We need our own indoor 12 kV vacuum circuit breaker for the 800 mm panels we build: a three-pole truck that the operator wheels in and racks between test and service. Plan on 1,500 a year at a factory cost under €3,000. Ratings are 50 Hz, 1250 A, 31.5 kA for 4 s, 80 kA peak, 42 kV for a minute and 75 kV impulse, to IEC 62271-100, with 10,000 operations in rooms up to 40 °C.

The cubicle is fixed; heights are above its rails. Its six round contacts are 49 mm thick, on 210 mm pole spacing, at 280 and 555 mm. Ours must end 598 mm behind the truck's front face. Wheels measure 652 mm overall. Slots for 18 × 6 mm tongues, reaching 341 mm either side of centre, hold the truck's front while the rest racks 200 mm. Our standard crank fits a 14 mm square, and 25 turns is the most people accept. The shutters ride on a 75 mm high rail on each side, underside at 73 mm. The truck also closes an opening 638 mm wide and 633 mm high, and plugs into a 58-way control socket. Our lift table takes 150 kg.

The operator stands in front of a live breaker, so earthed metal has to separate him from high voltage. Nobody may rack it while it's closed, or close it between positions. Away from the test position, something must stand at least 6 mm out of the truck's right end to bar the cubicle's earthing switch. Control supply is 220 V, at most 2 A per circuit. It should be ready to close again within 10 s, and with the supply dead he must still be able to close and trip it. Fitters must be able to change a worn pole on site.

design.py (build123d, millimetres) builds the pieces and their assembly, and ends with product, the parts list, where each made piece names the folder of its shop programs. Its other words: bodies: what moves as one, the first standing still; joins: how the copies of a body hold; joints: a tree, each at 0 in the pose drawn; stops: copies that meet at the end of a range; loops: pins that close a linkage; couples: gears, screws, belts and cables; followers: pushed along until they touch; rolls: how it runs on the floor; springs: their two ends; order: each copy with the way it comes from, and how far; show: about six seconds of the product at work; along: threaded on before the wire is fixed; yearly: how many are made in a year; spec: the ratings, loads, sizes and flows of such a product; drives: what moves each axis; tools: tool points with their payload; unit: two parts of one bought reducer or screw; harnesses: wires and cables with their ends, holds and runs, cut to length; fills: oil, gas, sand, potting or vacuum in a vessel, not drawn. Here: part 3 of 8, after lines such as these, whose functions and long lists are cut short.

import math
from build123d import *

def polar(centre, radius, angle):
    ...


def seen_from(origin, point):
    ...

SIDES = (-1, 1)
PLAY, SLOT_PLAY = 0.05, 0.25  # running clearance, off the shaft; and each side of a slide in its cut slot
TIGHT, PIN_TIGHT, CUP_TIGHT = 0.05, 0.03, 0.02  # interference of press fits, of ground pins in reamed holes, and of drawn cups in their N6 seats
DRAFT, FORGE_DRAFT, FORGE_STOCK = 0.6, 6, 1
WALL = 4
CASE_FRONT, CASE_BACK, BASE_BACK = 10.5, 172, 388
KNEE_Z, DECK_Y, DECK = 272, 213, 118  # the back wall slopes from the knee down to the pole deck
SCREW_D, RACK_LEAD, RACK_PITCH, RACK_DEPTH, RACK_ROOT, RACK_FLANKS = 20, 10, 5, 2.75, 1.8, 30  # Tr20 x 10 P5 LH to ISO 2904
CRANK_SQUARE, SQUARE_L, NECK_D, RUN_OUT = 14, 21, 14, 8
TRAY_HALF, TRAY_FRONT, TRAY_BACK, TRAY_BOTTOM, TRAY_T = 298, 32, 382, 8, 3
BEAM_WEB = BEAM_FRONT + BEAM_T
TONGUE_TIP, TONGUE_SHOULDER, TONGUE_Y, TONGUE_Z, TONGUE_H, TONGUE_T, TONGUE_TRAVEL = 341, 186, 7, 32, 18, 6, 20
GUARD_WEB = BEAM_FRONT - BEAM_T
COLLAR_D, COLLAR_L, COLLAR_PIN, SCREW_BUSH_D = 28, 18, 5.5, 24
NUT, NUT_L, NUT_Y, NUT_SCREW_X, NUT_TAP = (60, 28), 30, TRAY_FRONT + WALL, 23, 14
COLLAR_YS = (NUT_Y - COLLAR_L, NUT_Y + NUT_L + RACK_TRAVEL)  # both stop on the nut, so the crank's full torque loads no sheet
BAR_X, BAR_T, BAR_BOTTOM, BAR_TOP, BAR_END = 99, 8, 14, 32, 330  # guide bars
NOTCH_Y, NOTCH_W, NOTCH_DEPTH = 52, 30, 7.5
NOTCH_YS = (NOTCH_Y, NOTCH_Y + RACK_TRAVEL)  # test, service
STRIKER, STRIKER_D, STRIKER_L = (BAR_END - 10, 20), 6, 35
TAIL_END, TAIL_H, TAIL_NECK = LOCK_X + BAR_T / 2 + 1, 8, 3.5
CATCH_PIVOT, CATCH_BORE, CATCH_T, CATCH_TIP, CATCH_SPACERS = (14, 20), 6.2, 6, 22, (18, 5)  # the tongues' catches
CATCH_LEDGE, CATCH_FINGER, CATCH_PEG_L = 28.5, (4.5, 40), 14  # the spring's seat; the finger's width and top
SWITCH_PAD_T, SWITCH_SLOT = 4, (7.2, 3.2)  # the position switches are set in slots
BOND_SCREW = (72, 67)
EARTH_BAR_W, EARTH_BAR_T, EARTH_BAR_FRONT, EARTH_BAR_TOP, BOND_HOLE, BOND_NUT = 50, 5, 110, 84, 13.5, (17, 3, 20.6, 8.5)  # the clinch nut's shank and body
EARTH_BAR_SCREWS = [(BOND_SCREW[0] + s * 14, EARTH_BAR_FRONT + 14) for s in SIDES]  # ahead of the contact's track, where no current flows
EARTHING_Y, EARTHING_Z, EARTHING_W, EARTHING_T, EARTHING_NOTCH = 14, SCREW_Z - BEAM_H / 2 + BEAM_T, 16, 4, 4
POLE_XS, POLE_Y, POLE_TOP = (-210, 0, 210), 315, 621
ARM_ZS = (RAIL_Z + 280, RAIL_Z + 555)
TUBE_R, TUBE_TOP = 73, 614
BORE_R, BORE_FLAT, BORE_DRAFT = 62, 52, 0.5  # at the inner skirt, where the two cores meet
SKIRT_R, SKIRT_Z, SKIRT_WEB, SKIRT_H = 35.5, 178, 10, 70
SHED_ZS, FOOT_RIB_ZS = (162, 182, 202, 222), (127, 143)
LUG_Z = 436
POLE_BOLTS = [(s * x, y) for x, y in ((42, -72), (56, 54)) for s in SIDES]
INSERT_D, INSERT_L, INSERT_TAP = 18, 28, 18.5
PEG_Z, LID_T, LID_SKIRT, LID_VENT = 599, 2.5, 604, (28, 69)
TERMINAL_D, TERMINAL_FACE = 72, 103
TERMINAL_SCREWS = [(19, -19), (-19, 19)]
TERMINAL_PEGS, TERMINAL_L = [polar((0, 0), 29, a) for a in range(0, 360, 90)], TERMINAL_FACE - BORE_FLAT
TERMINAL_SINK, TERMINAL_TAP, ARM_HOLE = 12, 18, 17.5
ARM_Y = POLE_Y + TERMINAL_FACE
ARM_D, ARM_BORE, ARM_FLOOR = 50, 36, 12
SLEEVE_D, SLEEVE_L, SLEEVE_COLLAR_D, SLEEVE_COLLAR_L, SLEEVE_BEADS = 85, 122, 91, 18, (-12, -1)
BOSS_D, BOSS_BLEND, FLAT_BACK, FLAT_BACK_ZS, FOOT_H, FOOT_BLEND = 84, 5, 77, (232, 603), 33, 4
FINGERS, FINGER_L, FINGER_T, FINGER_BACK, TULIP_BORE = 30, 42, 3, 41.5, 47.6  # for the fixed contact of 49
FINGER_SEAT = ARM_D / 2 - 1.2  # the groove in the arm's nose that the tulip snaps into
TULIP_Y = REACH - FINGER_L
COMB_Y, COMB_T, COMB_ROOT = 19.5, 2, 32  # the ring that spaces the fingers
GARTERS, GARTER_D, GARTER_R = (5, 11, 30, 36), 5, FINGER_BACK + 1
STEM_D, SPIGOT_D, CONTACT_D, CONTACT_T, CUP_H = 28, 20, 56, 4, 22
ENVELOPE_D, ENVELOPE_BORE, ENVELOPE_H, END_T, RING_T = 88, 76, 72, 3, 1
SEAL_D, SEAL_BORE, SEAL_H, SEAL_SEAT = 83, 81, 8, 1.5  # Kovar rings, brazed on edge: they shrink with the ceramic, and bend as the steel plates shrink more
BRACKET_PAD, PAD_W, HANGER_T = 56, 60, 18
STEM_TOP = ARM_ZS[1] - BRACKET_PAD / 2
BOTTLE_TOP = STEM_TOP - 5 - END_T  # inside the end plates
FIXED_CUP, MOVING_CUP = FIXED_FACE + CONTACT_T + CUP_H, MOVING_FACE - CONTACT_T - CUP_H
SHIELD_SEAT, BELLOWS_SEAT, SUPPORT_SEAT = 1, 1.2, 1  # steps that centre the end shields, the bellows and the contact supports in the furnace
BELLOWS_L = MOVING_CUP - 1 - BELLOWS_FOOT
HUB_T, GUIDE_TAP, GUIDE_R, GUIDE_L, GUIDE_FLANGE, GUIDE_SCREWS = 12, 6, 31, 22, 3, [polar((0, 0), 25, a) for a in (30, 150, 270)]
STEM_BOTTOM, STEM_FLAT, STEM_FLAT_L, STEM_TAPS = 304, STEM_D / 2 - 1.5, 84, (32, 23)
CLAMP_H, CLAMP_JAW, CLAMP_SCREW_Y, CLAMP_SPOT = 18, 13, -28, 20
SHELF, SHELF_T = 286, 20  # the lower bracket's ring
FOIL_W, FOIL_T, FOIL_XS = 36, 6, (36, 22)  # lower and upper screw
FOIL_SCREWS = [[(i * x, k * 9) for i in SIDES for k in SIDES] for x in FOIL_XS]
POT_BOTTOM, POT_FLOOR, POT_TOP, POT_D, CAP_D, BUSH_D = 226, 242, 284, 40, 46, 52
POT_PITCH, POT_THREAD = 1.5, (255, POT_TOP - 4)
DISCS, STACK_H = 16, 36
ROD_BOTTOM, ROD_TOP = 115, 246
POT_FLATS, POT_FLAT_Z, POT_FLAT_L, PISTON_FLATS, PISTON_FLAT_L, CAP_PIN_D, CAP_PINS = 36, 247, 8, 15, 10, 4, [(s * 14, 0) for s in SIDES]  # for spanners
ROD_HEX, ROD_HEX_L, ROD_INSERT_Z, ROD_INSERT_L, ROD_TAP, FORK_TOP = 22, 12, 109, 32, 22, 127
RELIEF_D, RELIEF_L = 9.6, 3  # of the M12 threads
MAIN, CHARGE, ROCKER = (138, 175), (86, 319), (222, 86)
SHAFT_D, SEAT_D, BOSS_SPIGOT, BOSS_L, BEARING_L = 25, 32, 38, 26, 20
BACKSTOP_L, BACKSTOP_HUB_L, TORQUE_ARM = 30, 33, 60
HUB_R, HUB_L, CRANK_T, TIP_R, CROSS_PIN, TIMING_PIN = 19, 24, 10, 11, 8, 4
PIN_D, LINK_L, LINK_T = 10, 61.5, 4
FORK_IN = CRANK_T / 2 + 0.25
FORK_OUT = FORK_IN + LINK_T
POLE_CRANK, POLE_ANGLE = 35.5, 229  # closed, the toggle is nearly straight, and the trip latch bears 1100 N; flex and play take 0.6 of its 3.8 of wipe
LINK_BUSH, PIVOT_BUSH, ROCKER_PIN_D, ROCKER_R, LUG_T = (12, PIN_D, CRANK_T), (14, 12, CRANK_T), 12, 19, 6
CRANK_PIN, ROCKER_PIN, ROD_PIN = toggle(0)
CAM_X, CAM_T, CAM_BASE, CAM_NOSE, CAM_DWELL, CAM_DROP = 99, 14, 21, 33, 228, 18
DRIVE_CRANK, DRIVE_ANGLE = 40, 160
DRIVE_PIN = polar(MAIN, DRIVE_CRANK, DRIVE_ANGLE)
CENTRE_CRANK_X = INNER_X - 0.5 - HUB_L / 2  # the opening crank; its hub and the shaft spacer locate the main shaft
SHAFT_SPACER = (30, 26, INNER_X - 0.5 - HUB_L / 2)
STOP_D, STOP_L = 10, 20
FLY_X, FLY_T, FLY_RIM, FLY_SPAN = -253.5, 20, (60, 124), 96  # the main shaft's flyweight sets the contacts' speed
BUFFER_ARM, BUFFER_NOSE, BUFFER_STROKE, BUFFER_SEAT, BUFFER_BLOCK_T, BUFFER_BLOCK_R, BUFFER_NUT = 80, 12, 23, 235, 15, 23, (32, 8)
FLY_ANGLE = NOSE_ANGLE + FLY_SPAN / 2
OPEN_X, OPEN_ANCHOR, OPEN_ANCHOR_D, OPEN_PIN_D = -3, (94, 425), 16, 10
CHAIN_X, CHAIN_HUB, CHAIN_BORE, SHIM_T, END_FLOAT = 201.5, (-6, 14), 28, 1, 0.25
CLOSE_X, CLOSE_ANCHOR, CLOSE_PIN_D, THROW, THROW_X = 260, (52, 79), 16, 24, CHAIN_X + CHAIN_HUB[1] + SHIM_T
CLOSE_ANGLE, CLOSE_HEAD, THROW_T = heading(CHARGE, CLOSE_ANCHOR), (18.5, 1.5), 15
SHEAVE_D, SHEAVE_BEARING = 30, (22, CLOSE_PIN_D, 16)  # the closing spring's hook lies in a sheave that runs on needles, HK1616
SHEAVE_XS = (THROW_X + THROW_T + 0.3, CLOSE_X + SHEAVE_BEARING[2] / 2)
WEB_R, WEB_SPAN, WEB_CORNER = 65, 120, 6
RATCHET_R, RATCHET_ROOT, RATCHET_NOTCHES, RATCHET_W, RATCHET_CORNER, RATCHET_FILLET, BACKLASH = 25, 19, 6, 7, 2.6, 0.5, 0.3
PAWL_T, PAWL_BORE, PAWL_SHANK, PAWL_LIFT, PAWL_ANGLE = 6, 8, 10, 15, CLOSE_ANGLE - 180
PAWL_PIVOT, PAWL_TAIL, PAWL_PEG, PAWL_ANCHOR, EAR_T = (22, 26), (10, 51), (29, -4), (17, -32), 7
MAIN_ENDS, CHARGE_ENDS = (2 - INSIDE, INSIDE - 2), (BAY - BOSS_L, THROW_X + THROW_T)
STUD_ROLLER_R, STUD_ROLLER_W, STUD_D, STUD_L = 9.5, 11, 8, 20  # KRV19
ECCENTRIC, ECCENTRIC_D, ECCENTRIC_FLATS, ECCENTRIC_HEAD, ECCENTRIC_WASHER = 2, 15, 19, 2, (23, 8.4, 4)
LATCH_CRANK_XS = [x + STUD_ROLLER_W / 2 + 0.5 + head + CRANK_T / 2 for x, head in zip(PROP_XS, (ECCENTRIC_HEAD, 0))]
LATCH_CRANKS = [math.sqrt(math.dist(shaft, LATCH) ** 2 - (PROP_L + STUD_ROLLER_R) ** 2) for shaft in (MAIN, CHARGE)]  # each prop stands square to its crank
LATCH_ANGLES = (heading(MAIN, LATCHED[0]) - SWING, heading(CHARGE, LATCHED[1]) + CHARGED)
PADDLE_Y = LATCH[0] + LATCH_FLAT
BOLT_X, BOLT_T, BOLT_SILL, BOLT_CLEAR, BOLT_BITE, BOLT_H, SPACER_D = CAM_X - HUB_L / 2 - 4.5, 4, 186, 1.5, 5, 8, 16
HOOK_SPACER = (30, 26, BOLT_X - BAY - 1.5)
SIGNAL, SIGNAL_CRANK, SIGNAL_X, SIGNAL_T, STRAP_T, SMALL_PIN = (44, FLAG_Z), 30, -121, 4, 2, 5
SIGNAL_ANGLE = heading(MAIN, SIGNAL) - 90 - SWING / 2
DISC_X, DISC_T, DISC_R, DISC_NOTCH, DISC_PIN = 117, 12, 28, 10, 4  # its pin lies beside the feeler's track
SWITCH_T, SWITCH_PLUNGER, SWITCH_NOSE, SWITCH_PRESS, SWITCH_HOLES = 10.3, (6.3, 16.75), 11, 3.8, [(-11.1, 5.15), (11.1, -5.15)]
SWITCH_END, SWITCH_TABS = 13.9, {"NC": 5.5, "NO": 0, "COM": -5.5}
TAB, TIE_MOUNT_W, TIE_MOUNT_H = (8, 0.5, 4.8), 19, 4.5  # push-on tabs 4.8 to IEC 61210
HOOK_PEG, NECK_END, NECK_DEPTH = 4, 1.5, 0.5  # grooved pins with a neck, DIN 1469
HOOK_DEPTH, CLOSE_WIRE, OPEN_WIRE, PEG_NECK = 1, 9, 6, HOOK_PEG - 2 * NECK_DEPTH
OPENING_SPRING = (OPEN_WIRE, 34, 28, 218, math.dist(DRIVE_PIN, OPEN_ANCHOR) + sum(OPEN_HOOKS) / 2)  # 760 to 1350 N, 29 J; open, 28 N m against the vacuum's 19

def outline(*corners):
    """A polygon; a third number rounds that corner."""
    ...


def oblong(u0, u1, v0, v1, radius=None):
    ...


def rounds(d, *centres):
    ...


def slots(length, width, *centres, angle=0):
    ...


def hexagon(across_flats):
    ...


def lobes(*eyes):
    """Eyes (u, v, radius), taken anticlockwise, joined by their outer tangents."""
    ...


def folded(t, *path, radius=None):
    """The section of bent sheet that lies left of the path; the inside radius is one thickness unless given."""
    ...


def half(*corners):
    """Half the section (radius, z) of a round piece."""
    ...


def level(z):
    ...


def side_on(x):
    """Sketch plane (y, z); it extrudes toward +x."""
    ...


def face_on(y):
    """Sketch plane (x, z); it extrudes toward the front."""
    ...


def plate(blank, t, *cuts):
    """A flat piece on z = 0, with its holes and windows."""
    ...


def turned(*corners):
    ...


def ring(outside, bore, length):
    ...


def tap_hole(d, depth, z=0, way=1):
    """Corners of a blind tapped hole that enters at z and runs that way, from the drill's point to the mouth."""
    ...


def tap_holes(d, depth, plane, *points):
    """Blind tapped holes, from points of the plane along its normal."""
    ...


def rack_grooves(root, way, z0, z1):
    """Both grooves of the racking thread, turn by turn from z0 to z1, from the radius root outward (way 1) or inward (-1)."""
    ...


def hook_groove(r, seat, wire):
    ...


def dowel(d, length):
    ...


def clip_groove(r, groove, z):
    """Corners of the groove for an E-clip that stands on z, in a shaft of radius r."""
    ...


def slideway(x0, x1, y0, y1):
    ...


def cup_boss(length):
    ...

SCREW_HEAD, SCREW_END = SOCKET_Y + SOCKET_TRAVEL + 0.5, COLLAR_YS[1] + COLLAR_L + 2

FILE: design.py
THREAD_START, SCREW_GROOVE = NUT_Y + RUN_OUT, NUT_Y + RUN_OUT / 2
NUT_GROOVE = SCREW_GROOVE - NUT_Y - RACK_LEAD + RACK_PITCH / 2


def lead_screw_blank():
    r, neck, thrust, tip = (SCREW_D - PLAY) / 2, (NECK_D - PLAY) / 2, GUARD_WEB - 3.1, SCREW_HEAD - SQUARE_L
    return turned((0, tip), (8, tip), (9.5, tip + 1.5), (9.5, SCREW_HEAD), (14, SCREW_HEAD), (14, thrust), (r, thrust), (r, NUT_Y), (neck, NUT_Y), (neck, THREAD_START),
                  (r, THREAD_START), (r, COLLAR_YS[1]), (neck, COLLAR_YS[1]), (neck, SCREW_END - 1), (neck - 1, SCREW_END), (0, SCREW_END))


def make_lead_screw():
    """Along z, which is the product's y; the square takes the crank."""
    with BuildPart() as screw:
        add(lead_screw_blank())
        with BuildSketch(level(SCREW_HEAD)):
            Circle(CRANK_SQUARE)
            Rectangle(CRANK_SQUARE, CRANK_SQUARE, rotation=45, mode=Mode.SUBTRACT)
        extrude(amount=-SQUARE_L, mode=Mode.SUBTRACT)
        extrude(face_on(SCREW_D / 2) * rounds(5, *[(0, y + COLLAR_PIN) for y in COLLAR_YS]), SCREW_D, mode=Mode.SUBTRACT)
        add(rack_grooves(SCREW_D / 2 - RACK_DEPTH, 1, SCREW_GROOVE, COLLAR_YS[1] + RACK_PITCH / 2), mode=Mode.SUBTRACT, clean=False)
    return screw.part


def make_screw_bush():  # its flange takes the thrust of racking out
    r, bore, length = (SCREW_BUSH_D + TIGHT) / 2, SCREW_D / 2, BEAM_WEB - GUARD_WEB - 0.1
    return turned((bore, -2.4), (bore + 0.6, -3), (15, -3), (15, 0), (r, 0), (r, length - 0.5), (r - 0.3, length), (bore, length))


THRUST_SLEEVE = (COLLAR_D, SCREW_D, COLLAR_YS[0] - BEAM_WEB - 0.3)


def make_thrust_sleeve():  # leads the thrust of racking in from the collar to the beam
    return ring(*THRUST_SLEEVE)


def collar(bore):
    with BuildPart() as piece:
        add(ring(COLLAR_D, bore, COLLAR_L))
        chamfer(piece.edges().filter_by(GeomType.CIRCLE), 0.5)
        extrude(face_on(COLLAR_D / 2) * rounds(5, (0, COLLAR_PIN)), COLLAR_D, mode=Mode.SUBTRACT)
    return piece.part


def make_screw_collar():  # takes the thrust, and stops the carriage in the test position
    return collar(SCREW_D)


def make_end_collar():  # stops the carriage in the service position
    return collar(NECK_D)


def drive_nut_blank():
    w, h = NUT
    return plate(oblong(-w / 2, w / 2, -h / 2, h / 2), NUT_L, rounds(SCREW_D - RACK_PITCH))


def make_drive_nut():
    with BuildPart() as nut:
        add(drive_nut_blank())
        add(tap_holes(6, NUT_TAP, Plane.XY, *[(s * NUT_SCREW_X, 0) for s in SIDES]), mode=Mode.SUBTRACT)
        add(rack_grooves((SCREW_D - RACK_PITCH) / 2 + RACK_DEPTH, -1, NUT_GROOVE, NUT_L + RACK_PITCH / 2), mode=Mode.SUBTRACT, clean=False)
    return nut.part


def make_guide_bar():
    """Its notches let the interlock slide down in the test and service positions only; the window in its root backs the tongue's tail."""
    flank = [(NOTCH_W / 2, BAR_TOP - NOTCH_DEPTH), (NOTCH_W / 2, BAR_TOP - 0.5), (NOTCH_W / 2 + 1, BAR_TOP)]
    notches = [outline(*[(y + s * u, z) for s in SIDES for u, z in flank[::s]]) for y in NOTCH_YS]
    root, window = TONGUE_Z + TONGUE_H / 2, slideway(TONGUE_Y - 2, TONGUE_Y + TONGUE_T, TONGUE_Z - TAIL_H / 2, TONGUE_Z + TAIL_H / 2)
    blank = outline((BEAM_WEB, BAR_BOTTOM), (BAR_END, BAR_BOTTOM, 1), (BAR_END, BAR_TOP, 6), (28, BAR_TOP, 3), (19, root, 3), (BEAM_WEB, root))
    return plate(blank, BAR_T, rounds(6, STRIKER, CATCH_PIVOT), window, *notches)


def make_tongue_catch():
    """In the test position the carriage holds it upright, and the tongue's tail slides through its gap.

    Elsewhere its spring tips it back: its horn enters the tail's notch, and the toe of the right one holds the earthing slide out.
    """
    front, floor = seen_from(CATCH_PIVOT, (TONGUE_Y - 0.7, TONGUE_Z - 5))
    back, wall, drop = front + TONGUE_T + 1.4, TRAY_FRONT - CATCH_PIVOT[0], EARTHING_Z + 2 - CATCH_PIVOT[1]
    tip, edge, toe = math.radians(CATCH_TIP), wall - 4, EARTHING_Y + EARTHING_W / 2 + 0.6 - CATCH_PIVOT[0]
    ledge, finger, top = CATCH_LEDGE - CATCH_PIVOT[1], wall - CATCH_FINGER[0], CATCH_FINGER[1] - CATCH_PIVOT[1]
    heel = (drop + (edge - 2) * math.sin(tip)) / math.cos(tip) - 2
    with BuildPart() as catch:
        with BuildSketch():
            add(outline((-7, -6.5, 5), (3, -6.5, 3), (6, -4.5, 1), (toe, -4.5, 0.5), (toe, -8.4, 0.5), (edge - 2.5, heel), (edge, heel, 2), (edge, 0, 3), (wall, 6, 3),
                        (wall, top, 2), (finger, top, 2), (finger, ledge, 1), (back, ledge, 0.5), (back, floor, 0.5), (front, floor), (front, ledge, 0.5), (front - 5, ledge, 1), (front - 5, 4, 4)))
            Circle(CATCH_BORE / 2, mode=Mode.SUBTRACT)
        extrude(amount=CATCH_T)
    return catch.part


def make_switch_pad():
    return plate(oblong(-16, 16, -9, 8, 1.5), SWITCH_PAD_T, rounds(3.4, *SWITCH_HOLES))


def earth_bar_blank():
    under, skirt = TRAY_BOTTOM - EARTH_BAR_T, BASE_BACK - WALL
    with BuildPart() as bar:
        extrude(side_on(BOND_SCREW[0] - EARTH_BAR_W / 2) * folded(EARTH_BAR_T, (EARTH_BAR_FRONT, under), (skirt, under), (skirt, EARTH_BAR_TOP)), EARTH_BAR_W)
    return bar.part


def make_earth_bar():  # wipes the cubicle's earthing contact, and lies on a bare pad inside the frame's skirt
    with BuildPart() as bar:
        add(earth_bar_blank())
        extrude(face_on(BASE_BACK - WALL) * rounds(BOND_NUT[0], BOND_SCREW), EARTH_BAR_T, mode=Mode.SUBTRACT)
        with Locations(*[Pos(x, y, TRAY_BOTTOM - EARTH_BAR_T) * Rot(180, 0, 0) for x, y in EARTH_BAR_SCREWS]):
            CounterSinkHole(3.3, 6.72, counter_sink_angle=90)
    return bar.part


def make_bond_nut():
    """M12; its shank is pressed into the earth bar below z = 0."""
    hole, depth, body, height = BOND_NUT
    shank = hole + TIGHT
    return turned((6, -depth), (shank / 2, -depth), (shank / 2, 0), (body / 2, 0), (body / 2, height), (6, height))


def make_microswitch():
    """One side lies on z = 0; the plunger points to +y."""
    axis = (SWITCH_PLUNGER[0], SWITCH_T / 2)
    with BuildPart() as body:
        add(plate(oblong(-SWITCH_END, SWITCH_END, -7.95, 7.95, 1), SWITCH_T, rounds(3.1, *SWITCH_HOLES)))
        extrude(face_on(SWITCH_NOSE) * rounds(7, axis), 4)
        extrude(face_on(SWITCH_NOSE) * rounds(3.4, axis), 13, mode=Mode.SUBTRACT)
        with Locations(*[(SWITCH_END + TAB[0] / 2, y, axis[1]) for y in SWITCH_TABS.values()]):
            Box(*TAB)
    return body.part


def make_microswitch_plunger():
    with BuildPart() as plunger:
        extrude(face_on(SWITCH_PLUNGER[1]) * rounds(3.2, (SWITCH_PLUNGER[0], SWITCH_T / 2)), 12)
        fillet(plunger.edges().group_by(Axis.Y)[-1], 1)
    return plunger.part


# ---------------------------------------------------------------- poles, about their own axis, at their height above the floor
def insert_skin():
    r = INSERT_D / 2
    return [(r, 0), (r, 9), (r - 1.5, 10.5), (r - 1.5, 13.5), (r, 15), (r, INSERT_L, 3), (0, INSERT_L)]


def terminal_skin():
    r = TERMINAL_D / 2
    return [(r, 0), (r, 14), (r - 2, 16), (r - 2, 22), (r, 24), (r, TERMINAL_L - 1), (r - 1, TERMINAL_L)]


INSERT_PLACES = [*[Pos(x, y, DECK) for x, y in POLE_BOLTS], Pos(0, CASE_BACK - POLE_Y, LUG_Z) * Rot(-90, 0, 0)]


def pole_core(way, length):
    """The room above (1) or below (-1) the inner skirt, whose two collars lengthen the creepage path. It tapers, but for the flat that the terminals lie on."""
    web, collar = SKIRT_WEB / 2, SKIRT_H / 2
    mouth = BORE_R + length * math.tan(math.radians(BORE_DRAFT))
    corners = [(0, 0), (SKIRT_R, 0), (SKIRT_R + 0.7, collar, 1.8), (SKIRT_R + 4.9, collar, 1.8), (SKIRT_R + 5.5, web, 2), (BORE_R, web, 2), (mouth, length), (0, length)]
    with BuildPart() as core:
        revolve(half(*[(r, SKIRT_Z + way * h, *rounded) for r, h, *rounded in corners]), Axis.Z)
        extrude(oblong(-TUBE_R, TUBE_R, BORE_FLAT, TUBE_R), POLE_TOP, mode=Mode.SUBTRACT)
    return core.part


def terminal_bosses():
    """Each blends into the flat back over a collar; the upper collar ends under the cap."""
    r, root, face = BOSS_D / 2, FLAT_BACK + 0.5, TERMINAL_FACE - 2
    with BuildPart() as bosses:
        with Locations(*[Pos(0, 0, z) * Rot(-90, 0, 0) for z in ARM_ZS]):
            add(turned((0, 40), (r + BOSS_BLEND + 1.5, 40), (r + BOSS_BLEND + 1.5, root, 1.2), (r, root, BOSS_BLEND), (r, face, 3), (0, face)))
        split(bisect_by=level(FLAT_BACK_ZS[1]), keep=Keep.BOTTOM)
    return bosses.part


def make_pole_cylinder():
    r, lug = TUBE_R, CASE_BACK - POLE_Y
    foot = [(58, -95, 16), (58, -30), (r - 0.5, 0), (r - 0.5, 71, 18)]
    with BuildPart() as tube:
        extrude(level(DECK) * outline(*foot, *[(-c[0], *c[1:]) for c in foot[::-1]]), FOOT_H)
        fillet(tube.edges().group_by(Axis.Z)[-1], FOOT_BLEND)
        extrude(level(DECK) * rounds(2 * r), TUBE_TOP - DECK)
        extrude(level(DECK) * rounds(2 * r - 3, (0, 4)), ARM_ZS[0] + 3 - DECK)  # the wall thickens below the lower terminal
        extrude(level(FLAT_BACK_ZS[0]) * outline((-45, 40), (45, 40), (43, FLAT_BACK, 4), (-43, FLAT_BACK, 4)), FLAT_BACK_ZS[1] - FLAT_BACK_ZS[0])  # flat back
        extrude(level(LUG_Z) * outline((-9, -60), (-7, -r - 5, 3), (7, -r - 5, 3), (9, -60)), 165)  # stiffening rib
        extrude(side_on(-35) * outline((lug, LUG_Z - 18, 3), (-55, LUG_Z - 26), (-55, LUG_Z + 26), (lug, LUG_Z + 18, 3)), 70)
        for zs, shift in ((SHED_ZS, 13), (FOOT_RIB_ZS, 9)):  # sheds, which run out toward the front
            with Locations(*[(0, shift, z) for z in zs]):
                add(turned((0, -7), (r - 14, -7), (r - 1, -3, 2.5), (r - 1, 3, 2.5), (r - 14, 7), (0, 7)))
        add(terminal_bosses())
        with Locations(*[Pos(0, 0, PEG_Z) * Rot(0, 90 * s, 0) for s in SIDES]):  # pegs for the cap
            add(turned((0, 0), (3, 0), (3, r + 0.9), (2.3, r + 1.2), (0, r + 1.2)))
        for way, end in ((1, TUBE_TOP), (-1, DECK)):
            add(pole_core(way, abs(end - SKIRT_Z)), mode=Mode.SUBTRACT)
        with Locations(*[Pos(0, BORE_FLAT, z) * Rot(-90, 0, 0) for z in ARM_ZS]):
            add(turned((0, 0), *terminal_skin(), (0, TERMINAL_L)), mode=Mode.SUBTRACT)
        with Locations(*INSERT_PLACES):
            add(turned((0, 0), *insert_skin()), mode=Mode.SUBTRACT)
    return tube.part


def make_pole_insert():  # M10
    return turned(*tap_hole(10, INSERT_TAP), *insert_skin())


def lid_core():
    """The drafted room inside the cap; its flared mouth leads the clips over their pegs."""
    return turned((0, POLE_TOP - LID_T), (TUBE_R + 0.1, POLE_TOP - LID_T), (TUBE_R + 0.4, PEG_Z - 4), (TUBE_R + 1.6, PEG_Z - 7), (0, PEG_Z - 7))


def make_pole_cap():
    """Warm air leaves by four slots under the lid."""
    r, lid = TUBE_R + 0.2 + LID_T, POLE_TOP - LID_T
    with BuildPart() as cap:
        revolve(half((0, PEG_Z - 7), (r, PEG_Z - 7), (r, lid), (r + 1.5, lid), (r + 1.5, POLE_TOP, 1), (0, POLE_TOP)), Axis.Z)
        add(lid_core(), mode=Mode.SUBTRACT)
        vents = [oblong(*sorted(s * y for y in LID_VENT), TUBE_TOP - 1, lid) for s in SIDES]
        beside_clips = [oblong(*sorted((s * 8, s * 2 * r)), PEG_Z - 7, LID_SKIRT) for s in SIDES]
        for cut in (rounds(6.4, (0, PEG_Z)), *vents, *beside_clips):
            extrude(side_on(-2 * r) * cut, 4 * r, mode=Mode.SUBTRACT)
        with BuildSketch(level(lid)):  # ribs that sit on the rim
            with PolarLocations(TUBE_R - 4, 4):
                Rectangle(10, 1.6)
        extrude(amount=TUBE_TOP - lid, taper=1)
    return cap.part


def terminal_blank():
    return turned((ARM_HOLE / 2, 0), *terminal_skin(), (ARM_HOLE / 2, TERMINAL_L))


def make_terminal():
    with BuildPart() as terminal:
        add(terminal_blank())
        extrude(rounds(9, *TERMINAL_SCREWS), TERMINAL_L, mode=Mode.SUBTRACT)
        extrude(level(TERMINAL_L) * rounds(14, *TERMINAL_SCREWS), -TERMINAL_SINK, mode=Mode.SUBTRACT)
        extrude(level(TERMINAL_L) * rounds(6, *TERMINAL_PEGS), -8, mode=Mode.SUBTRACT)  # they locate it in the mould
    return terminal.part


def make_contact_arm():
    r, seat = ARM_D / 2, TULIP_Y - ARM_Y + 8
    return turned((8.75, 0), (r - 3, 0), (r - 3, 4.2), (r, 4.2), (r, seat - 3.5), (FINGER_SEAT, seat - 2), (FINGER_SEAT, seat + 2.1), (r, seat + 2.1), (r, seat + 6), (r - 1.5, seat + 8),
                  (ARM_BORE / 2, seat + 8), (ARM_BORE / 2, ARM_FLOOR), (8.75, ARM_FLOOR))


def make_arm_sleeve():
    """Its lip is caught behind the arm's shoulder; its beaded collar reaches over the pole's boss, and covers the terminal's edge."""
    r, bore, collar, socket = SLEEVE_D / 2, ARM_D / 2 + 0.15, SLEEVE_COLLAR_D / 2, BOSS_D / 2 + 0.3
    beads = [c for z in SLEEVE_BEADS for c in ((collar, z - 4), (collar + 1.5, z, 3), (collar, z + 4))]
    return turned((bore - 3, 0), (socket, 0, 1), (socket + 0.3, -SLEEVE_COLLAR_L), (collar, -SLEEVE_COLLAR_L, 1), *beads, (r - 1.5, 14, 10), (r, SLEEVE_L, 1.5), (r - 4, SLEEVE_L),
                  (r - 6, 22, 4), (bore + 0.3, 22), (bore, 4), (bore - 3, 4))


def make_tulip_finger():
    """x is the tulip's radius, y runs to the tip; one heel hooks into the arm's groove, one bears on the fixed contact."""
    grip = TULIP_BORE / 2
    blank = outline((FINGER_BACK, 0, 1), (FINGER_BACK, FINGER_L, 2), (29, FINGER_L, 2), (grip + 0.9, 38.5), (grip, 34), (grip, 26), (29, 23), (29, 16, 2), (ARM_D / 2 + 0.5, 10), (FINGER_SEAT, 10), (FINGER_SEAT, 6), (29, 0, 2))
    return plate(blank, FINGER_T, rounds(GARTER_D, *[(GARTER_R, y) for y in GARTERS]), oblong(0, COMB_ROOT + 0.3, COMB_Y - 0.1, COMB_Y + COMB_T + 0.1))


def make_tulip_ring():
    with BuildPart() as comb:
        with BuildSketch():
            Circle(FINGER_BACK + 1)
            Circle(COMB_ROOT - 5, mode=Mode.SUBTRACT)
            with PolarLocations(COMB_ROOT + 7, FINGERS):
                Rectangle(14, FINGER_T + 0.4, mode=Mode.SUBTRACT)
        extrude(amount=COMB_T)
    return comb.part


def make_garter_spring():
    with BuildPart() as garter:
        Torus(GARTER_R, GARTER_D / 2)
    return garter.part


PAD_TAPS = [(u, -v) for u, v in TERMINAL_SCREWS]  # seen from the front


def pad_holes():
    """M16 through for the arm, and two blind M8."""
    return [face_on(BORE_FLAT) * dowel(16, BORE_FLAT - 20), *tap_holes(8, TERMINAL_TAP, face_on(BORE_FLAT), *PAD_TAPS)]


def upper_section():
    h = BRACKET_PAD / 2
    return [(-28, -h, 4), (BORE_FLAT, -h, 1), (BORE_FLAT, h, 1), (28, h, 4), (28, HANGER_T - h, 3), (-28, HANGER_T - h, 4)]


def make_upper_bracket():  # from an extrusion, about the arm's height; the interrupter hangs from it
    with BuildPart() as bracket:
        extrude(side_on(0) * outline(*upper_section()), PAD_W / 2, both=True)
        extrude(level(-BRACKET_PAD / 2) * rounds(13.5), HANGER_T, mode=Mode.SUBTRACT)
        add(pad_holes(), mode=Mode.SUBTRACT)
    return bracket.part


def lower_section():
    h, top = BRACKET_PAD / 2, SHELF - ARM_ZS[0]
    return [(-36, top - SHELF_T), (29, top - SHELF_T, 2), (29, -h, 3), (BORE_FLAT + 1, -h), (BORE_FLAT + 1, h), (29, h, 3), (29, top, 2), (-36, top)]


def lower_plan():
    side = [(44, -34, 16), (44, 32, 6), (PAD_W / 2, BORE_FLAT, 2)]
    return outline(*side, *[(-x, y, r) for x, y, r in side[::-1]])


def make_lower_bracket():  # from an extrusion, about the arm's height
    with BuildPart() as bracket:
        extrude(side_on(0) * outline(*lower_section()), BORE_R, both=True)
        extrude(lower_plan(), BRACKET_PAD, both=True, mode=Mode.INTERSECT)
        for cut in (rounds(BUSH_D), rounds(6, *FOIL_SCREWS[0])):
            extrude(level(SHELF - ARM_ZS[0]) * cut, -SHELF_T, mode=Mode.SUBTRACT)
        add(pad_holes(), mode=Mode.SUBTRACT)
    return bracket.part


def make_rod_bush():  # its barb snaps in under the lower bracket
    r, bore = (BUSH_D - PLAY) / 2, CAP_D / 2 + 0.2
    return turned((bore + 1, -2), (r - 0.3, -2), (r + 0.4, -0.6), (r + 0.4, -0.2), (r, -0.2), (r, SHELF_T), (r + 1, SHELF_T), (r + 1, SHELF_T + 2), (bore, SHELF_T + 2), (bore, -1))


def make_fixed_stem():  # M12 on top
    r, neck, spigot = STEM_D / 2, BOTTLE_TOP + END_T, (SPIGOT_D - PLAY) / 2
    return turned((0, FIXED_CUP - 4), (spigot, FIXED_CUP - 4, 0.6), (spigot, FIXED_CUP), (r, FIXED_CUP), (r, neck), (20, neck), (20, STEM_TOP, 1), *tap_hole(12, STEM_TAPS[0], STEM_TOP, -1)[::-1])


def make_moving_stem():  # M12 below; the flat keeps the bellows from twisting
    r, shoulder, spigot = STEM_D / 2, MOVING_CUP - 1, (SPIGOT_D - PLAY) / 2
    with BuildPart() as stem:
        revolve(half(*tap_hole(12, STEM_TAPS[1], STEM_BOTTOM), (r - 1, STEM_BOTTOM), (r, STEM_BOTTOM + 1), (r, shoulder), (spigot, shoulder), (spigot, MOVING_CUP + 4, 0.6), (0, MOVING_CUP + 4)), Axis.Z)
        extrude(level(STEM_BOTTOM) * oblong(-r, r, STEM_FLAT, r), STEM_FLAT_L, mode=Mode.SUBTRACT)
    return stem.part


CUP_WALL, CUP_SLOTS, CUP_SAW, CUP_SLOT, CUP_SLANT, CUP_SAW_AT = 7, 6, 80, 1.5, 27, (50, 0, 14.5)
CUP_EXIT = math.degrees(math.asin((CUP_H - CUP_SAW_AT[2]) / math.tan(math.radians(CUP_SLANT)) * 2 / (CONTACT_D - CUP_WALL)))  # where a slot leaves the rim
CONTACT_SUPPORT, SUPPORT_VENT, CONTACT_SLOT = (30, 24, CUP_H - CUP_WALL - 1 + SUPPORT_SEAT), 3, (12, 2)


def field_cup_blank():
    r, seat, floor = CONTACT_D / 2, CONTACT_SUPPORT[0] / 2 + PLAY, CUP_WALL - SUPPORT_SEAT
    return turned((0, 4), (SPIGOT_D / 2, 4), (SPIGOT_D / 2, 0), (r - 2, 0), (r, 2), (r, CUP_H), (r - CUP_WALL, CUP_H), (r - CUP_WALL, CUP_WALL), (seat, CUP_WALL), (seat, floor), (0, floor))


def make_field_cup():  # its slanted saw cuts overlap, and lead all the current round the axis to make the axial field
    with BuildPart() as cup:
        add(field_cup_blank())
        with Locations(*[Rot(0, 0, a) * Pos(CUP_SAW_AT) * Rot(CUP_SLANT, 0, 0) for a in range(0, 360, 360 // CUP_SLOTS)]):
            Cylinder(CUP_SAW / 2, CUP_SLOT, mode=Mode.SUBTRACT)
    return cup.part


def make_contact_support():  # takes the closing blow off the slotted cup, and is pumped out through its vents
    with BuildPart() as support:
        add(ring(*CONTACT_SUPPORT))
        extrude(face_on(0) * rounds(SUPPORT_VENT, (0, CONTACT_SUPPORT[2] / 2)), CONTACT_SUPPORT[0], both=True, mode=Mode.SUBTRACT)
    return support.part


def contact_blank():
    r = CONTACT_D / 2
    return turned((0, 0), (r, 0, 2), (r, CONTACT_T), (r - CUP_WALL - PLAY, CONTACT_T), (r - CUP_WALL - PLAY, CONTACT_T + 1), (0, CONTACT_T + 1))


def make_contact():  # its face is z = 0; the slots go on from the cup's, and break eddy currents
    with BuildPart() as contact:
        add(contact_blank())
        with BuildSketch():
            with PolarLocations(CONTACT_D / 2, CUP_SLOTS, -CUP_EXIT):
                SlotOverall(2 * CONTACT_SLOT[0], CONTACT_SLOT[1])
        extrude(amount=CONTACT_T + 1, mode=Mode.SUBTRACT)
    return contact.part


def make_envelope():
    return ring(ENVELOPE_D, ENVELOPE_BORE, ENVELOPE_H)


def make_seal_ring():
    return ring(SEAL_D, SEAL_BORE, SEAL_H)

def plate_rim(way):
    """An end plate's edge, from inside outward, with the spigots that centre the end shield and the seal ring."""
    step, spigot, r = END_SHIELD[0] - PLAY, SEAL_BORE / 2 - PLAY, ENVELOPE_D / 2
    return [(step, -way * SHIELD_SEAT), (step, 0), (spigot, 0), (spigot, way * SEAL_SEAT), (r, way * SEAL_SEAT), (r, way * END_T)]


def make_top_plate():
    bore = STEM_D / 2 + 0.05
    return turned((bore, -SHIELD_SEAT), *plate_rim(1), (bore, END_T))


def bottom_plate_blank():
    cuff, top = BELLOWS[1] / 2 - PLAY, SHIELD_SEAT + BELLOWS_SEAT
    return turned((17, top), (17, -HUB_T), (GUIDE_R, -HUB_T), (GUIDE_R, -END_T, 1), *plate_rim(-1)[::-1], (cuff, SHIELD_SEAT), (cuff, top))


def make_bottom_plate():  # its inner face is z = 0
    with BuildPart() as end:
        add(bottom_plate_blank())
        add(tap_holes(4, GUIDE_TAP, level(-HUB_T), *GUIDE_SCREWS), mode=Mode.SUBTRACT)
    return end.part


END_SHIELD, BELLOWS_SHIELD, SHIELD_SHEET, SHIELD_BEND = (27, 36, 18), (SPIGOT_D / 2 + 0.05, 28.5, 20), 1, 3  # radii of hole and wall, and height; the bellows' head nests in its shield's bend
VAPOUR_D, VAPOUR_BELLY, VAPOUR_MOUTH, VAPOUR_L, VAPOUR_NECK = 72, 74.5, 64, 106, 8
VAPOUR_STEP = (VAPOUR_L / 2 - 4.5, VAPOUR_L / 2 - 1)  # this shoulder stands on the flange in the furnace
BELLOWS = (49, 36, BELLOWS_L)  # outside, bore, length


def drawn_shield(hole, r, h):
    with BuildPart() as shield:
        revolve(Plane.XZ * folded(SHIELD_SHEET, (hole, 0), (r, 0), (r, h), radius=SHIELD_BEND), Axis.Z)
    return shield.part


def make_end_shield():
    return drawn_shield(*END_SHIELD)


def make_bellows_shield():
    return drawn_shield(*BELLOWS_SHIELD)


def vapour_shield_section():
    r, belly, mouth = VAPOUR_D / 2, VAPOUR_BELLY / 2, VAPOUR_MOUTH / 2
    return folded(SHIELD_SHEET, (mouth, 0), (belly, VAPOUR_NECK), (belly, VAPOUR_STEP[0]), (r, VAPOUR_STEP[1]), (r, VAPOUR_L - VAPOUR_NECK), (mouth, VAPOUR_L), radius=2 * SHIELD_BEND)


def make_vapour_shield():  # its necked ends keep the vapour off the ceramic
    with BuildPart() as shield:
        revolve(Plane.XZ * vapour_shield_section(), Axis.Z)
    return shield.part


def make_shield_flange():
    return ring(ENVELOPE_D, VAPOUR_D + 0.1, RING_T)


def make_bellows():
    return ring(*BELLOWS)


def guide_core():
    r = STEM_D / 2 + 0.4
    return extrude(level(-GUIDE_FLANGE) * (rounds(2 * r) - oblong(-r, r, STEM_FLAT + 0.4, r)), GUIDE_L + GUIDE_FLANGE, taper=DRAFT)


def make_stem_guide():  # the stem runs in the narrow end of its drafted bore
    with BuildPart() as guide:
        revolve(half((0, -GUIDE_FLANGE), (GUIDE_R, -GUIDE_FLANGE), (GUIDE_R - 0.1, 0), (16.95, 0), (16.7, GUIDE_L), (0, GUIDE_L)), Axis.Z)
        add(guide_core(), mode=Mode.SUBTRACT)
        extrude(rounds(4.5, *GUIDE_SCREWS), -GUIDE_FLANGE, mode=Mode.SUBTRACT)
    return guide.part


def clamp_forging():
    """Hot-stamped, with stock on both faces and under the screw's washers."""
    side = [(CLAMP_JAW + FORGE_STOCK, CLAMP_SCREW_Y - 9, 3), (CLAMP_JAW + FORGE_STOCK, -17, 2), (30, -17, 3), (30, 19, 3)]
    with BuildPart() as forging:
        extrude(level(CLAMP_H / 2) * outline(*side, *[(-x, y, r) for x, y, r in side[::-1]]), CLAMP_H / 2 + FORGE_STOCK, taper=FORGE_DRAFT / 2)
        mirror(about=level(CLAMP_H / 2))
    return forging.part


def make_stem_clamp():
    with BuildPart() as clamp:
        add(clamp_forging())
        extrude(rounds(2 * BORE_R), CLAMP_H, mode=Mode.INTERSECT)
        for cut in (rounds(STEM_D), oblong(-1, 1, -BORE_R, 0), rounds(6, *FOIL_SCREWS[1])):
            extrude(cut, CLAMP_H, mode=Mode.SUBTRACT)
        extrude(side_on(0) * rounds(9, (CLAMP_SCREW_Y, CLAMP_H / 2)), CLAMP_JAW, both=True, mode=Mode.SUBTRACT)
        for s in SIDES:
            extrude(side_on(s * CLAMP_JAW) * rounds(CLAMP_SPOT, (CLAMP_SCREW_Y, CLAMP_H / 2)), s * CLAMP_JAW, mode=Mode.SUBTRACT)
    return clamp.part


def make_foil_link():  # stands on the lower bracket
    top = STEM_BOTTOM + CLAMP_H + FOIL_T - SHELF
    with BuildPart() as link:
        extrude(face_on(FOIL_W / 2) * folded(FOIL_T, (FOIL_XS[0] - 8, 0), (58, 0), (58, top), (FOIL_XS[1] - 7, top), radius=8), FOIL_W)
        for x, z in zip(FOIL_XS, (0, top - FOIL_T)):
            extrude(level(z) * rounds(6.6, (x, -9), (x, 9)), FOIL_T, mode=Mode.SUBTRACT)
    return link.part


def pot_skin():
    r = POT_D / 2
    return [(0, POT_BOTTOM), (r, POT_BOTTOM, 4), (r, POT_BOTTOM + 6), (r - 2, POT_BOTTOM + 8), (r - 2, POT_BOTTOM + 11), (r, POT_BOTTOM + 13)]


def rod_insert_blank():
    """Half its hexagon is cast into the pull rod, and keys it."""
    foot, top = ROD_INSERT_Z + ROD_HEX_L, ROD_INSERT_Z + ROD_INSERT_L
    with BuildPart() as insert:
        extrude(level(ROD_INSERT_Z) * hexagon(ROD_HEX), ROD_HEX_L)
        revolve(half((0, foot), (10, foot), (10, foot + 2), (8.5, foot + 3.5), (8.5, foot + 8.5), (10, foot + 10), (10, top, 4), (0, top)), Axis.Z)
    return insert.part


def make_rod_insert():  # M12
    with BuildPart() as insert:
        add(rod_insert_blank())
        add(tap_holes(12, ROD_TAP, level(ROD_INSERT_Z), (0, 0)), mode=Mode.SUBTRACT)
    return insert.part


def make_pull_rod():
    sheds = [c for z in range(128, 209, 16) for c in ((16, z - 4), (29, z - 1.5), (29, z + 1.5), (16, z + 4))]
    with BuildPart() as rod:
        revolve(half((0, ROD_BOTTOM), (18, ROD_BOTTOM), (18, sheds[0][1]), *sheds[1:], (16, 215), (27, 221), (27, ROD_TOP), (POT_D / 2, ROD_TOP), *pot_skin()[::-1]), Axis.Z)
        add(rod_insert_blank(), mode=Mode.SUBTRACT)
    return rod.part


FORK_TIP, FORK_DEPTH, FORK_SHOULDER = ROD_PIN[1] - 12, 27.5, 100


def stud_end(shoulder, tip):
    """Corners of an M12 stud, from its relief to the axis."""
    r = RELIEF_D / 2
    return [(r, shoulder), (r, shoulder + RELIEF_L), (6, shoulder + RELIEF_L), (6, tip - 1.2), (r, tip), (0, tip)]


def rod_fork_blank():
    return turned((0, FORK_TIP), (14, FORK_TIP), (15, FORK_TIP + 1), (15, FORK_SHOULDER), *stud_end(FORK_SHOULDER, FORK_TOP))


def make_rod_fork():
    with BuildPart() as fork:
        add(rod_fork_blank())
        for x0, x1 in ((-15, -FORK_OUT), (-FORK_IN, FORK_IN), (FORK_OUT, 15)):
            extrude(level(FORK_TIP) * oblong(x0, x1, -15, 15), FORK_DEPTH, mode=Mode.SUBTRACT)
        extrude(side_on(-15) * rounds(PIN_D, (0, ROD_PIN[1])), 30, mode=Mode.SUBTRACT)
    return fork.part


def spring_pot_blank():
    r, nose = POT_D / 2, POT_D / 2 - 1
    return turned(*pot_skin(), (r, POT_THREAD[1] - 1), (nose, POT_THREAD[1]), (nose, POT_TOP, 0.6), (16.1, POT_TOP), (16.1, POT_FLOOR), (8, POT_FLOOR), (8, POT_BOTTOM + 4), (0, POT_BOTTOM + 4))


def flatted(blank, across_flats, z, length):
    with BuildPart() as piece:
        add(blank)
        for s in SIDES:
            extrude(side_on(s * across_flats / 2) * oblong(-across_flats, across_flats, z, z + length), s * across_flats, mode=Mode.SUBTRACT)
    return piece.part


def make_spring_pot():  # M40 x 1.5 behind a plain nose
    return flatted(spring_pot_blank(), POT_FLATS, POT_FLAT_Z, POT_FLAT_L)


def make_spring_cap():  # it slides in the rod bush, and snatches the piston down on opening
    r, core, (mouth, end), top = CAP_D / 2, (POT_D - POT_PITCH) / 2, POT_THREAD, POT_TOP + 4
    with BuildPart() as cap:
        revolve(half((POT_D / 2, mouth), (r, mouth), (r, top - 1), (r - 1, top), (9, top), (9, POT_TOP), (core, POT_TOP), (core, end), (POT_D / 2, end)), Axis.Z)
        extrude(level(POT_TOP) * rounds(CAP_PIN_D, *CAP_PINS), top - POT_TOP, mode=Mode.SUBTRACT)
    return cap.part


def piston_blank():
    pin, neck, seat = 8 - PLAY, 9 - PLAY, POT_FLOOR + STACK_H
    return turned((0, POT_FLOOR - 6), (pin, POT_FLOOR - 6, 1), (pin, seat), (16, seat), (16, POT_TOP), (neck, POT_TOP), (neck, STEM_BOTTOM), *stud_end(STEM_BOTTOM, STEM_BOTTOM + 21))


def make_piston():  # its shoulder is screwed tight against the moving stem
    return flatted(piston_blank(), PISTON_FLATS, STEM_BOTTOM - PISTON_FLAT_L, PISTON_FLAT_L)


def make_disc_stack():  # discs DIN 2093 A 31.5, face to face
    rise, cone = STACK_H / DISCS, 0.5
    outer = [(15.75 - cone * (k % 2), k * rise) for k in range(DISCS + 1)]
    return turned(*outer, (8.15, STACK_H), (8.15, 0))


# ---------------------------------------------------------------- mechanism: flat in x and y, with its shaft along z
MAIN_HUBS = [*[(x, POLE_ANGLE) for x in POLE_XS], (CAM_X, DRIVE_ANGLE), (-CENTRE_CRANK_X, DRIVE_ANGLE), (LATCH_CRANK_XS[0], LATCH_ANGLES[0]), (FLY_X, FLY_ANGLE)]
CAM_HUB, SIGNAL_HUB = 25, 12
CAM_PIN = -(CAM_T / 2 + CAM_HUB) / 2
CHARGE_HUBS = [(LATCH_CRANK_XS[1], LATCH_ANGLES[1]), (CAM_X + CAM_PIN, 90), (THROW_X + THROW_T / 2, CLOSE_ANGLE)]
TIMING_HUBS = [(SIGNAL_X + SIGNAL_T - SIGNAL_HUB / 2, SIGNAL_ANGLE), (DISC_X + DISC_PIN, 90)]  # signal crank on the main shaft, notched disc on the charging shaft


def shaft(x0, x1, hubs=(), timing=()):
    """A shaft ground between centres, with a cross hole for each hub (place, angle of its arm)."""
    r = SHAFT_D / 2 - 0.005
    with BuildPart() as bar:
        revolve(half((0, x0 + 3.5), (2, x0), (r - 1, x0), (r, x0 + 1), (r, x1 - 1), (r - 1, x1), (2, x1), (0, x1 - 3.5)), Axis.Z)
        for d, places in ((CROSS_PIN, hubs), (TIMING_PIN, timing)):
            for x, angle in places:
                extrude(Rot(0, 0, angle) * (face_on(0) * rounds(d, (0, x))), SHAFT_D, both=True, mode=Mode.SUBTRACT)
    return bar.part


def make_main_shaft():
    return shaft(*MAIN_ENDS, MAIN_HUBS, TIMING_HUBS[:1])


def make_charging_shaft():
    return shaft(*CHARGE_ENDS, CHARGE_HUBS, TIMING_HUBS[1:])


def crank_forging(radius):
    """Drafted both ways from the parting, with stock on the faces of hub and arm."""
    with BuildPart() as forging:
        for blank, t in ((lobes((0, 0, HUB_R - 3), (radius, 0, TIP_R)), CRANK_T), (rounds(2 * HUB_R), HUB_L)):
            extrude(blank, t / 2 + FORGE_STOCK, taper=FORGE_DRAFT)
            fillet(forging.edges().group_by(Axis.Z)[-1], 1.5)
        mirror(about=Plane.XY)
    return forging.part


def crank(radius, hole):
    with BuildPart() as piece:
        add(crank_forging(radius))
        for s in SIDES:
            extrude(level(s * HUB_L / 2) * rounds(2 * HUB_R), s * 2 * FORGE_STOCK, mode=Mode.SUBTRACT)
            extrude(level(s * CRANK_T / 2) * oblong(HUB_R, radius + HUB_R, -HUB_R, HUB_R), s * 2 * FORGE_STOCK, mode=Mode.SUBTRACT)
        Cylinder(SHAFT_D / 2, HUB_L, mode=Mode.SUBTRACT)
        Cylinder(CROSS_PIN / 2, 3 * HUB_R, rotation=(90, 0, 0), mode=Mode.SUBTRACT)
        extrude(rounds(hole, (radius, 0)), CRANK_T, both=True, mode=Mode.SUBTRACT)
    return piece.part


def make_pole_crank():
    return crank(POLE_CRANK, LINK_BUSH[0])


def make_drive_crank():
    """One takes the drive, the other the opening spring."""
    return crank(DRIVE_CRANK, PIN_D)


def make_trip_crank():
    return crank(LATCH_CRANKS[0] + ECCENTRIC, ECCENTRIC_D)


def eccentric_blank():
    """Its sleeve ends short of the crank's face, so the roller's nut clamps the hexagon to the crank."""
    with BuildPart() as blank:
        extrude(hexagon(ECCENTRIC_FLATS), ECCENTRIC_HEAD)
        extrude(rounds(ECCENTRIC_D - PLAY), ECCENTRIC_HEAD + CRANK_T - 0.5)
    return blank.part


def make_latch_eccentric():
    with BuildPart() as eccentric:
        add(eccentric_blank())
        extrude(rounds(STUD_D, (-ECCENTRIC, 0)), ECCENTRIC_HEAD + CRANK_T, mode=Mode.SUBTRACT)
    return eccentric.part


def make_holding_crank():
    return crank(LATCH_CRANKS[1], STUD_D)


def flyweight_blank():
    """A piece of a flywheel's rim, on a spoke along x, with a round nose for the buffer."""
    (inside, outside), reach = FLY_RIM, 2 * FLY_RIM[1]
    with BuildPart() as weight:
        with BuildSketch() as blank:
            Circle(outside)
            Circle(inside, mode=Mode.SUBTRACT)
            add(outline((0, 0), polar((0, 0), reach, -FLY_SPAN / 2), polar((0, 0), reach, FLY_SPAN / 2)), mode=Mode.INTERSECT)
            add(oblong(0, inside + 1, -11, 11))
            Circle(HUB_R)
            fillet([v for v in blank.vertices() if abs(v.Y) > 1], 6)
            add(rounds(2 * BUFFER_NOSE, polar((0, 0), BUFFER_ARM, -FLY_SPAN / 2)))
        extrude(amount=FLY_T / 2, both=True)
    return weight.part


def make_flyweight():
    with BuildPart() as weight:
        add(flyweight_blank())
        Cylinder(SHAFT_D / 2, FLY_T, mode=Mode.SUBTRACT)
        Cylinder(CROSS_PIN / 2, 3 * HUB_R, rotation=(90, 0, 0), mode=Mode.SUBTRACT)
    return weight.part


def make_closing_hook():
    """Lifted, as drawn. As soon as the main shaft leaves the open position it drops over the sill of the paddle's window, and the paddle's pull draws it further in."""
    face, tip, rest = PADDLE_Y - 0.4, BOLT_SILL + BOLT_CLEAR, DRIVE_PIN[1] + SPACER_D / 2
    under, (y, z) = tip + BOLT_BITE, MAIN
    with BuildPart() as hook:
        with BuildSketch():
            add(outline((face - 10, tip, 1), (face, tip), (face, under), (80, under, 10), (92, rest, 10), (112, rest, 6), (y - 12, z), (y + 10, z + 14), (116, rest + BOLT_H + 1, 15),
                        (90, rest + BOLT_H + 1, 10), (78, under + BOLT_H, 10), (face - 10, under + BOLT_H, 3)))
            add(rounds(2 * HUB_R, MAIN))
            add(rounds(SHAFT_D + 0.1, MAIN), mode=Mode.SUBTRACT)
        extrude(amount=BOLT_T)
    return hook.part


def make_hook_spacer():
    return ring(*HOOK_SPACER)


def make_shaft_spacer():
    return ring(*SHAFT_SPACER)


def make_backstop_hub():
    return cup_boss(BACKSTOP_HUB_L)


def make_torque_arm():
    """Its fork leaves the backstop free to follow the shaft."""
    fork = slots(4 * STOP_D, STOP_D + 2 * SLOT_PLAY, (TORQUE_ARM + STOP_D + 4, 0))
    return plate(lobes((0, 0, 26), (TORQUE_ARM - 2, 0, 14)), WALL, rounds(BOSS_SPIGOT), fork)


EAR_ROOT = -HUB_R - 1


def spring_crank_blank():
    """The closing spring's throw toward -x, in a web that is the stroke's flywheel; an arm for the drive pawl, and an ear for the pawl's spring."""
    with BuildPart() as blank:
        with BuildSketch() as web:
            with BuildLine():
                rim = CenterArc((0, 0), WEB_R, 180 - WEB_SPAN / 2, WEB_SPAN)
                Polyline(rim @ 1, (0, 0), rim @ 0)
            make_face()
            fillet(web.vertices().group_by(Axis.X)[0], WEB_CORNER)
        extrude(amount=THROW_T)
        for arm in (rounds(2 * HUB_R), lobes((3, 3, 13), (*PAWL_PIVOT, 10)), lobes((5, -8, 7), (*PAWL_ANCHOR, 5))):
            extrude(arm, THROW_T)
        extrude(rounds(SHAFT_D), THROW_T, mode=Mode.SUBTRACT)
    return blank.part


def make_spring_crank():
    with BuildPart() as piece:
        add(spring_crank_blank())
        extrude(level(EAR_T) * oblong(0, 2 * HUB_R, 2 * EAR_ROOT, EAR_ROOT), THROW_T, mode=Mode.SUBTRACT)
        for hole in (rounds(CLOSE_PIN_D, (-THROW, 0)), rounds(PAWL_SHANK, PAWL_PIVOT), rounds(HOOK_PEG, PAWL_ANCHOR)):
            extrude(hole, THROW_T, mode=Mode.SUBTRACT)
        extrude(rounds(CLOSE_HEAD[0] + 0.5, (-THROW, 0)), CLOSE_HEAD[1], mode=Mode.SUBTRACT)
        extrude(face_on(0) * rounds(CROSS_PIN, (0, THROW_T / 2)), 2 * HUB_R, both=True, mode=Mode.SUBTRACT)
    return piece.part


def drive_pawl_blank(backlash=BACKLASH):
    """A hook: the notch pulls it in line with its pivot. Pressing its tail inward lifts it out."""
    with BuildPart() as pawl:
        with BuildSketch():
            add(outline((RATCHET_ROOT, -backlash, RATCHET_CORNER), (RATCHET_ROOT, -6, 1.5), (33, -12, 4), (36, 2, 20), (29, 29), (18, 21), (RATCHET_R + 1, 9, 20), (RATCHET_R + 1, -backlash, 0.8)))
            add(lobes((*PAWL_PIVOT, 8), (*PAWL_TAIL, 4)))
        extrude(amount=PAWL_T)
    return pawl.part


def make_drive_pawl():
    with BuildPart() as pawl:
        add(drive_pawl_blank())
        for hole in (rounds(PAWL_BORE, PAWL_PIVOT), rounds(HOOK_PEG, PAWL_PEG)):
            extrude(hole, PAWL_T, mode=Mode.SUBTRACT)
    return pawl.part


def make_pawl_stud():
    """Its shank is pressed through the spring crank from z = 0."""
    shank, r, shoulder = (PAWL_SHANK + PIN_TIGHT) / 2, (PAWL_BORE - PLAY) / 2, THROW_T + SHIM_T
    end = shoulder + PAWL_T + 2.5
    return turned((0, 0), (shank - 0.5, 0), (shank, 1), (shank, shoulder), (r, shoulder), *clip_groove(r, 6, shoulder + PAWL_T + 0.2), (r, end - 0.5), (r - 0.5, end), (0, end))


CLOSE_CLIP, OPEN_SEAT = SHEAVE_XS[1] + 0.3 - THROW_X, OPEN_X + CENTRE_CRANK_X + CRANK_T / 2


def hook_pin(r, seat, wire, *shank):
    """A pin with a round groove for a spring's hook."""
    with BuildPart() as pin:
        revolve(half(*shank, (r, seat + wire, 1), (0, seat + wire)), Axis.Z)
        add(hook_groove(r, seat, wire), mode=Mode.SUBTRACT)
    return pin.part


def make_closing_pin():
    """Pressed through the spring crank from behind, up to its sunk head; the needles run on its end."""
    r, shank, (head, t), end = CLOSE_PIN_D / 2 - 0.005, (CLOSE_PIN_D + PIN_TIGHT) / 2, CLOSE_HEAD, CLOSE_CLIP + 4.5
    return turned((0, 0.1), (head / 2, 0.1), (head / 2, t), (shank, t), (shank, THROW_T), (r, THROW_T), *clip_groove(r, 12, CLOSE_CLIP), (r, end - 1), (r - 1, end), (0, end))


def make_spring_sheave():
    (x0, x1), r, seat = SHEAVE_XS, SHEAVE_D / 2, (SHEAVE_BEARING[0] - CUP_TIGHT) / 2
    bore, shoulder = CLOSE_PIN_D / 2 + 0.5, x1 - SHEAVE_BEARING[2]
    with BuildPart() as sheave:
        revolve(half((bore, x0), (r, x0), (r, x1 - 0.5), (r - 0.5, x1), (seat + 0.5, x1), (seat, x1 - 0.5), (seat, shoulder), (bore, shoulder)), Axis.Z)
        add(hook_groove(r, CLOSE_X, CLOSE_WIRE), mode=Mode.SUBTRACT)
    return sheave.part


def make_opening_pin():
    r = (OPEN_PIN_D + PIN_TIGHT) / 2
    return hook_pin(r, OPEN_SEAT, OPENING_SPRING[0], (0, 0), (r - 0.5, 0), (r, 1))
